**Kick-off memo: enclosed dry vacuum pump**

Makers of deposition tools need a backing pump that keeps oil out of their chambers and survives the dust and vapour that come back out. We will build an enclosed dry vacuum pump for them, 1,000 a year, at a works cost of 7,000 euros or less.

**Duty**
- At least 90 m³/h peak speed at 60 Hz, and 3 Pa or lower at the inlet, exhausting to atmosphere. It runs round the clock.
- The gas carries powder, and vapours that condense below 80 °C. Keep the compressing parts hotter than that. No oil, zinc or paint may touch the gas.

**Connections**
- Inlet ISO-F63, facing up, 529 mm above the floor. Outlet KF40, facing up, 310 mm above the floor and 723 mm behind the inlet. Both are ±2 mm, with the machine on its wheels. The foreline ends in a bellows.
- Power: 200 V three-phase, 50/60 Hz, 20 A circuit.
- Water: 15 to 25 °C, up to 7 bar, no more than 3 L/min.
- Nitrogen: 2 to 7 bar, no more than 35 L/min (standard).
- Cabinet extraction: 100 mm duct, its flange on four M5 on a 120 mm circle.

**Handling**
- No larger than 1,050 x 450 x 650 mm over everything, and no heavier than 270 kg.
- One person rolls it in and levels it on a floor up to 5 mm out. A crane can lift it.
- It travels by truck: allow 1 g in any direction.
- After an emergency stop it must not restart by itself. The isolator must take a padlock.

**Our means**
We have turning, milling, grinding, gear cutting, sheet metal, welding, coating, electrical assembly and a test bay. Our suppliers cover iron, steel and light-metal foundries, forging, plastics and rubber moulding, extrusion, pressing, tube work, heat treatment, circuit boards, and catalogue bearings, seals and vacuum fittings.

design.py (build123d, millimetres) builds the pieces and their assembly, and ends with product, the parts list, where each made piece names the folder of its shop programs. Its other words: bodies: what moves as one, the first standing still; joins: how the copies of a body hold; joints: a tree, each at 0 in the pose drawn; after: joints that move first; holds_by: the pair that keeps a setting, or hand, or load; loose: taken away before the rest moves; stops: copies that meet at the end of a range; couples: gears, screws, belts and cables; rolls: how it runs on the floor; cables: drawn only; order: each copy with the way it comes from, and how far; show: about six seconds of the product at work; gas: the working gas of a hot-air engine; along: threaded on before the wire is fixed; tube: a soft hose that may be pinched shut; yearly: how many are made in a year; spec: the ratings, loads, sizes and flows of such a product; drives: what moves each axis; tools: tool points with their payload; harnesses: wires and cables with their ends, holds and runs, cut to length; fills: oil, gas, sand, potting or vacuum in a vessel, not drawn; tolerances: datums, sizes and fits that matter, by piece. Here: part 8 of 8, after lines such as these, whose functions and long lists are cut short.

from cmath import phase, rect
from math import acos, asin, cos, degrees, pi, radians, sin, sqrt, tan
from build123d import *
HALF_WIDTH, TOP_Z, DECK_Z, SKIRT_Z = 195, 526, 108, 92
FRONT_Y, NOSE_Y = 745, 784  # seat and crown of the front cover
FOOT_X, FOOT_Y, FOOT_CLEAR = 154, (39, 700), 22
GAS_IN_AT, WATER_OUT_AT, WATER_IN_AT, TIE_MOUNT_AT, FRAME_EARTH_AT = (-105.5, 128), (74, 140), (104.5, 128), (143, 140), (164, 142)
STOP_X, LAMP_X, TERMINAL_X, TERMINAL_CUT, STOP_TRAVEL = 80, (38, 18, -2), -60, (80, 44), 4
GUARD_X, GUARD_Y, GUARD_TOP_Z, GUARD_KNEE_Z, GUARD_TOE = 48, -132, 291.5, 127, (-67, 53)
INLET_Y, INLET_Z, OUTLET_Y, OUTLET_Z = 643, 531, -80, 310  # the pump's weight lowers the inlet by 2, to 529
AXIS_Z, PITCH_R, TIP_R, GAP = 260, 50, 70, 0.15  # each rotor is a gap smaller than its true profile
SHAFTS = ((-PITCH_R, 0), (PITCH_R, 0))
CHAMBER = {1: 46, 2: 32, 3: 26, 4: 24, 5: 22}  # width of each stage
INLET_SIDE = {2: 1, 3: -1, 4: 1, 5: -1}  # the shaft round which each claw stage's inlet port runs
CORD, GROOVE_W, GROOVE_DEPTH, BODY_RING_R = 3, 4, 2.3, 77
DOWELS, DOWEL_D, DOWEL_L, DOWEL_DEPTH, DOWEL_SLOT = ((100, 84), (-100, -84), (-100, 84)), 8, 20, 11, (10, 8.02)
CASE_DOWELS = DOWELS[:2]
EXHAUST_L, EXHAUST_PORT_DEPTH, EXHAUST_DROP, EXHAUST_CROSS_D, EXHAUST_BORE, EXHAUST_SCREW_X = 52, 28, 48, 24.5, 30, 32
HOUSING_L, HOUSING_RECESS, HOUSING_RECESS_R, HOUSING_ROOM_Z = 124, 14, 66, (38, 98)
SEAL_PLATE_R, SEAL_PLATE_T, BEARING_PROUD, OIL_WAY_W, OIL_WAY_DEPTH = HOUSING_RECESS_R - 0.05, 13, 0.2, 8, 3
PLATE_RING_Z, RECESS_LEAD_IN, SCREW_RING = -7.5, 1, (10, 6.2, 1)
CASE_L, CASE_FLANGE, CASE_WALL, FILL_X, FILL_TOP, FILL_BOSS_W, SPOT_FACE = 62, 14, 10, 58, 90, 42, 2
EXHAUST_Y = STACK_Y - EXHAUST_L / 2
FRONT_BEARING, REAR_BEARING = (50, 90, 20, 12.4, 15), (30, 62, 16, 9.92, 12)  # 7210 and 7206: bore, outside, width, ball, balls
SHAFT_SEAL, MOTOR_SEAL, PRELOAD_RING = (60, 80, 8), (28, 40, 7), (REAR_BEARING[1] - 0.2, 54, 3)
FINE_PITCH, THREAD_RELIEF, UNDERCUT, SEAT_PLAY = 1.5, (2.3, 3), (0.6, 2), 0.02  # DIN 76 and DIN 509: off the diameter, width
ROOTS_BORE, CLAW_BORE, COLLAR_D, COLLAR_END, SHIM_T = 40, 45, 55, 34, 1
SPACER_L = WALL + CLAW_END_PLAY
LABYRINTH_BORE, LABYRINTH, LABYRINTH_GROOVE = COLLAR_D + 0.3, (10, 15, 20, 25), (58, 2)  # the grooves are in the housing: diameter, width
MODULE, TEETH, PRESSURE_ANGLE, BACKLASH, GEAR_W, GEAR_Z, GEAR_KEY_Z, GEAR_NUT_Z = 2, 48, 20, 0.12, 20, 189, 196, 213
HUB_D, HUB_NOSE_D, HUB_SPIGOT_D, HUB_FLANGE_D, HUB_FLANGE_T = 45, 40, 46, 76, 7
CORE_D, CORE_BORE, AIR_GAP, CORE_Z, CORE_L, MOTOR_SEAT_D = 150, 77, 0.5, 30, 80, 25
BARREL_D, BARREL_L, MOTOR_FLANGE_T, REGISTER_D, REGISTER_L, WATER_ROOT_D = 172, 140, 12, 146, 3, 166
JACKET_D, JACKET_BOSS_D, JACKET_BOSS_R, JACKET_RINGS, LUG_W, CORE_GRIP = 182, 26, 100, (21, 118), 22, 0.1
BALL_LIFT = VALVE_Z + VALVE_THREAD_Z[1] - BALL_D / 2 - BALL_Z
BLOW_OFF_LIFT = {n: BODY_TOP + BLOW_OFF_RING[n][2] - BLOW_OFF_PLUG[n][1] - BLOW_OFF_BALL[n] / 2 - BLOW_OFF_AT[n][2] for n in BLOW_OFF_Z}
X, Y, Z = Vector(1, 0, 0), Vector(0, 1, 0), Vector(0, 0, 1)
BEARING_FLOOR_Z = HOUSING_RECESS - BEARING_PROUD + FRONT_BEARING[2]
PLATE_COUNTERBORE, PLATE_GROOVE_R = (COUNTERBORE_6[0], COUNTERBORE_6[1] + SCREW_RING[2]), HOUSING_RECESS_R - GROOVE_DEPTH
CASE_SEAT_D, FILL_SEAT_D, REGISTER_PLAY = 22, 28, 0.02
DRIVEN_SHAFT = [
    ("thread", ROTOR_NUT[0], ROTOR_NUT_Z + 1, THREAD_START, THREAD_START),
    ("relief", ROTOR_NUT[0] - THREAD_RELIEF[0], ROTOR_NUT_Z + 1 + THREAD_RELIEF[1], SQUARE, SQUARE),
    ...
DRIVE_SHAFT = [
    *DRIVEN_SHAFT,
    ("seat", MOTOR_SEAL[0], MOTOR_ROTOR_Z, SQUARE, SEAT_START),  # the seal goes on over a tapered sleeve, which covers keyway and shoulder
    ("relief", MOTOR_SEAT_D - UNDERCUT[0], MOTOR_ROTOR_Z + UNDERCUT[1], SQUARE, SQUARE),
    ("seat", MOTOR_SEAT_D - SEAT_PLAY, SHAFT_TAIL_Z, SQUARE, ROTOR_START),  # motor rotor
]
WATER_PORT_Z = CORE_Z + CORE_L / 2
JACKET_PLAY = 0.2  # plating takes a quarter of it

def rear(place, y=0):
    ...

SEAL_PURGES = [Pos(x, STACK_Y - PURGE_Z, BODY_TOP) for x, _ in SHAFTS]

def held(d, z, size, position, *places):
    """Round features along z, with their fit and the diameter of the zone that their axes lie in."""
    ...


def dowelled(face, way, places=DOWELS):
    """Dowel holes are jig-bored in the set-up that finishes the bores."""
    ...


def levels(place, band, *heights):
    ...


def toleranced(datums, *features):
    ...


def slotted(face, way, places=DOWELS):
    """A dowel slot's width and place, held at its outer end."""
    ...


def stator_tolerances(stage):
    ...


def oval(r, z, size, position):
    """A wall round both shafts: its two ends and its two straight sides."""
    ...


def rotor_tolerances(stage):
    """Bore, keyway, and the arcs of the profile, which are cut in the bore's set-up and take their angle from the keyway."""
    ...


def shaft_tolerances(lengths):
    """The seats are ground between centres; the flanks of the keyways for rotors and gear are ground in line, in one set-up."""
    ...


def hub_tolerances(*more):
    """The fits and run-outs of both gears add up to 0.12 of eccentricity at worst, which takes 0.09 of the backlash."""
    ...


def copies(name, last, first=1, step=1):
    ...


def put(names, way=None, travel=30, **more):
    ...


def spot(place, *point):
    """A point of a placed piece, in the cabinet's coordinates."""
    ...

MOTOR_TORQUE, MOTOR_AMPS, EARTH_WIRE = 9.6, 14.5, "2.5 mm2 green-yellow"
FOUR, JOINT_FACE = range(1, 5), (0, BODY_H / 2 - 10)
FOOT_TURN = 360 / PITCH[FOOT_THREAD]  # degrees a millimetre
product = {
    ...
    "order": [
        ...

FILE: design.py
        put("@guard", -Y, 140), put(copies("Guard washer", 3), -Y), put(copies("Guard screw", 3), -Y), put("Guard plate-1", Z, 40), put(copies("Guard plate screw", 2), Z),
        put(["Inlet cap-1", "Outlet cap-1", "Hatch cap-1"], Z),
    ],
    "show": [
        {"move": {"roll": 150}, "seconds": 1},
        {"move": {f"foot {k}": FOOT_CLEAR * FOOT_TURN for k in FOUR}, "seconds": 1.2},
        {"move": {"connector cover": 90, "inlet cap": 60, "outlet cap": 60}, "seconds": 1},
        {"move": {"drive shaft": 1440, "check valve": BALL_LIFT, "blow-off valve": BLOW_OFF_LIFT[2], "claw blow-off valve": BLOW_OFF_LIFT[3]}, "seconds": 3, "steady": True},
        {"move": {"emergency stop": STOP_TRAVEL, "check valve": 0, "blow-off valve": 0, "claw blow-off valve": 0}, "seconds": 0.4},
    ],
    "tolerances": {
        **{f"Stator {n}": stator_tolerances(n) for n in CHAMBER},
        "Roots rotor": rotor_tolerances(1), **{f"Claw rotor {n}": rotor_tolerances(n) for n in INLET_SIDE},
        "Drive shaft": shaft_tolerances(DRIVE_SHAFT), "Driven shaft": shaft_tolerances(DRIVEN_SHAFT),
        "Drive gear": hub_tolerances(), "Gear hub": hub_tolerances(held(HUB_SPIGOT_D - SEAT_PLAY, GEAR_W / 2, "h6", 0.02)),
        "Driven gear": toleranced([(0, HUB_SPIGOT_D / 2 + 2, 0), (0, 0, GEAR_W / 2)], held(HUB_SPIGOT_D, GEAR_W / 2, "H6", 0.02)),
        "Rotor spacer": toleranced([(0, COLLAR_D / 2 - 2, SPACER_L), (0, 0, SPACER_L / 2)], held(CLAW_BORE, SPACER_L / 2, "H7", 0.02), held(COLLAR_D, SPACER_L / 2, "h7", 0.02),
                                   levels((0, COLLAR_D / 2 - 2), 0.01, 0)),
        "Exhaust housing": toleranced([(*JOINT_FACE, EXHAUST_L), *((*shaft, 5) for shaft in SHAFTS)], held(LABYRINTH_BORE, 5, "H7", 0.03, *SHAFTS),
                                      held(SHAFT_SEAL[1], EXHAUST_L - 4, "H8", 0.05, *SHAFTS), levels(JOINT_FACE, 0.025, 0), dowelled(0, 1), slotted(EXHAUST_L, -1)),
        "Seal plate": toleranced([(0, 0, 0), *((*shaft, -6) for shaft in SHAFTS)], held(SHAFT_SEAL[1], -6, "H8", 0.05, *SHAFTS),
                                 oval(SEAL_PLATE_R, -3, "h8", 0.04), oval(PLATE_GROOVE_R, PLATE_RING_Z, "h9", 0.06)),
        "Bearing housing": toleranced([(*JOINT_FACE, 0), (*DOWELS[0], DOWEL_DEPTH / 2)], held(FRONT_BEARING[1], BEARING_FLOOR_Z - 5, "H6", 0.03, *SHAFTS),
                                      held(REAR_BEARING[1], HOUSING_L - 10, "H6", 0.03, *SHAFTS), dowelled(0, 1), dowelled(HOUSING_L, -1, CASE_DOWELS),
                                      oval(HOUSING_RECESS_R, HOUSING_RECESS / 2, "H8", 0.05)),
        "Gear case": toleranced([(*JOINT_FACE, 0), (*CASE_DOWELS[0], DOWEL_DEPTH / 2)], held(REGISTER_D - REGISTER_PLAY, CASE_L + REGISTER_L / 2, "h7", 0.04, SHAFTS[0]),
                                held(MOTOR_SEAL[1], CASE_L, "H8", 0.05, SHAFTS[0]), levels((FILL_X, 0), 0.025, CASE_L), dowelled(0, 1, CASE_DOWELS[:1]),
                                slotted(0, 1, CASE_DOWELS[1:])),
        "Motor housing": toleranced([(0, BARREL_D / 2, 0), (0, 0, REGISTER_L / 2)], held(REGISTER_D, REGISTER_L / 2, "H6", 0.04), held(CORE_D - CORE_GRIP, WATER_PORT_Z, "H6", 0.04),
                                    *(held(BARREL_D, z - GROOVE_W, "h8", 0.05) + held(BARREL_D - 2 * GROOVE_DEPTH, z, "h9", 0.05) for z in JACKET_RINGS)),
        "Motor jacket": toleranced([(0, JACKET_D / 2 - 2, MOTOR_FLANGE_T), (0, 0, JACKET_RINGS[0])], *(held(BARREL_D + JACKET_PLAY, z, "H8", 0.05) for z in JACKET_RINGS)),
    },
    "spec": {
        "grams": 240000,
        "size": [2 * HALF_WIDTH, NOSE_Y - GUARD_Y, None], "volts": 200, "watts": 3500, "rpm": 3500, "mbar": 0.01,
        "mates": [["Inlet flange-1", "ISO-F63 flange", [0, INLET_Y, INLET_Z], [0, 0, 1]], ["Outlet flange-1", "KF40 flange", [0, OUTLET_Y, OUTLET_Z], [0, 0, 1]]],
        "vacuum": ["Inlet flange-1", "Inlet tube-1", "Inlet foot-1", *(f"Stator {n}-1" for n in CHAMBER)],
        "wetted": ["Exhaust housing-1", "Exhaust flange-1", "Exhaust elbow-1", "Exhaust bellows-1", "Exhaust pipe-1", "Pipe flange-1", "Check valve cup-1", "Check ball-1",
                   "Outlet flange-1", "Blow-off ball-1", "Blow-off plug-1", "Claw blow-off ball-1", "Claw blow-off plug-1", "Pipe flange-2", "Drain boss-1", "Drain plug-1"],
        "flows": [
            {"of": "process gas", "bar": 0.35, "in": [0, EXHAUST_Y, AXIS_Z - EXHAUST_DROP], "out": [0, OUTLET_Y, OUTLET_Z - 5], "bore": 8,
             "open": {"check valve": BALL_LIFT}, "shut": {"check valve": 0}},
            {"of": "water", "bar": 7, "in": spot(rear(WATER_IN_AT, -40)), "out": spot(rear(WATER_OUT_AT, -40)), "bore": 5},
            {"of": "nitrogen", "bar": 7, "in": spot(rear(GAS_IN_AT, -40)), "out": spot(SEAL_PURGES[0], 0, 0, -20), "bore": 3},
        ],
        "loads": [{"joint": "drive shaft", "newton_metres": MOTOR_TORQUE}, {"in": "Motor jacket-1", "bar": 7},
                  *[{"on": name, "newtons": 1200, "way": [0, 0, 1]} for name in copies("Lifting eye", 2)]],
    },
}
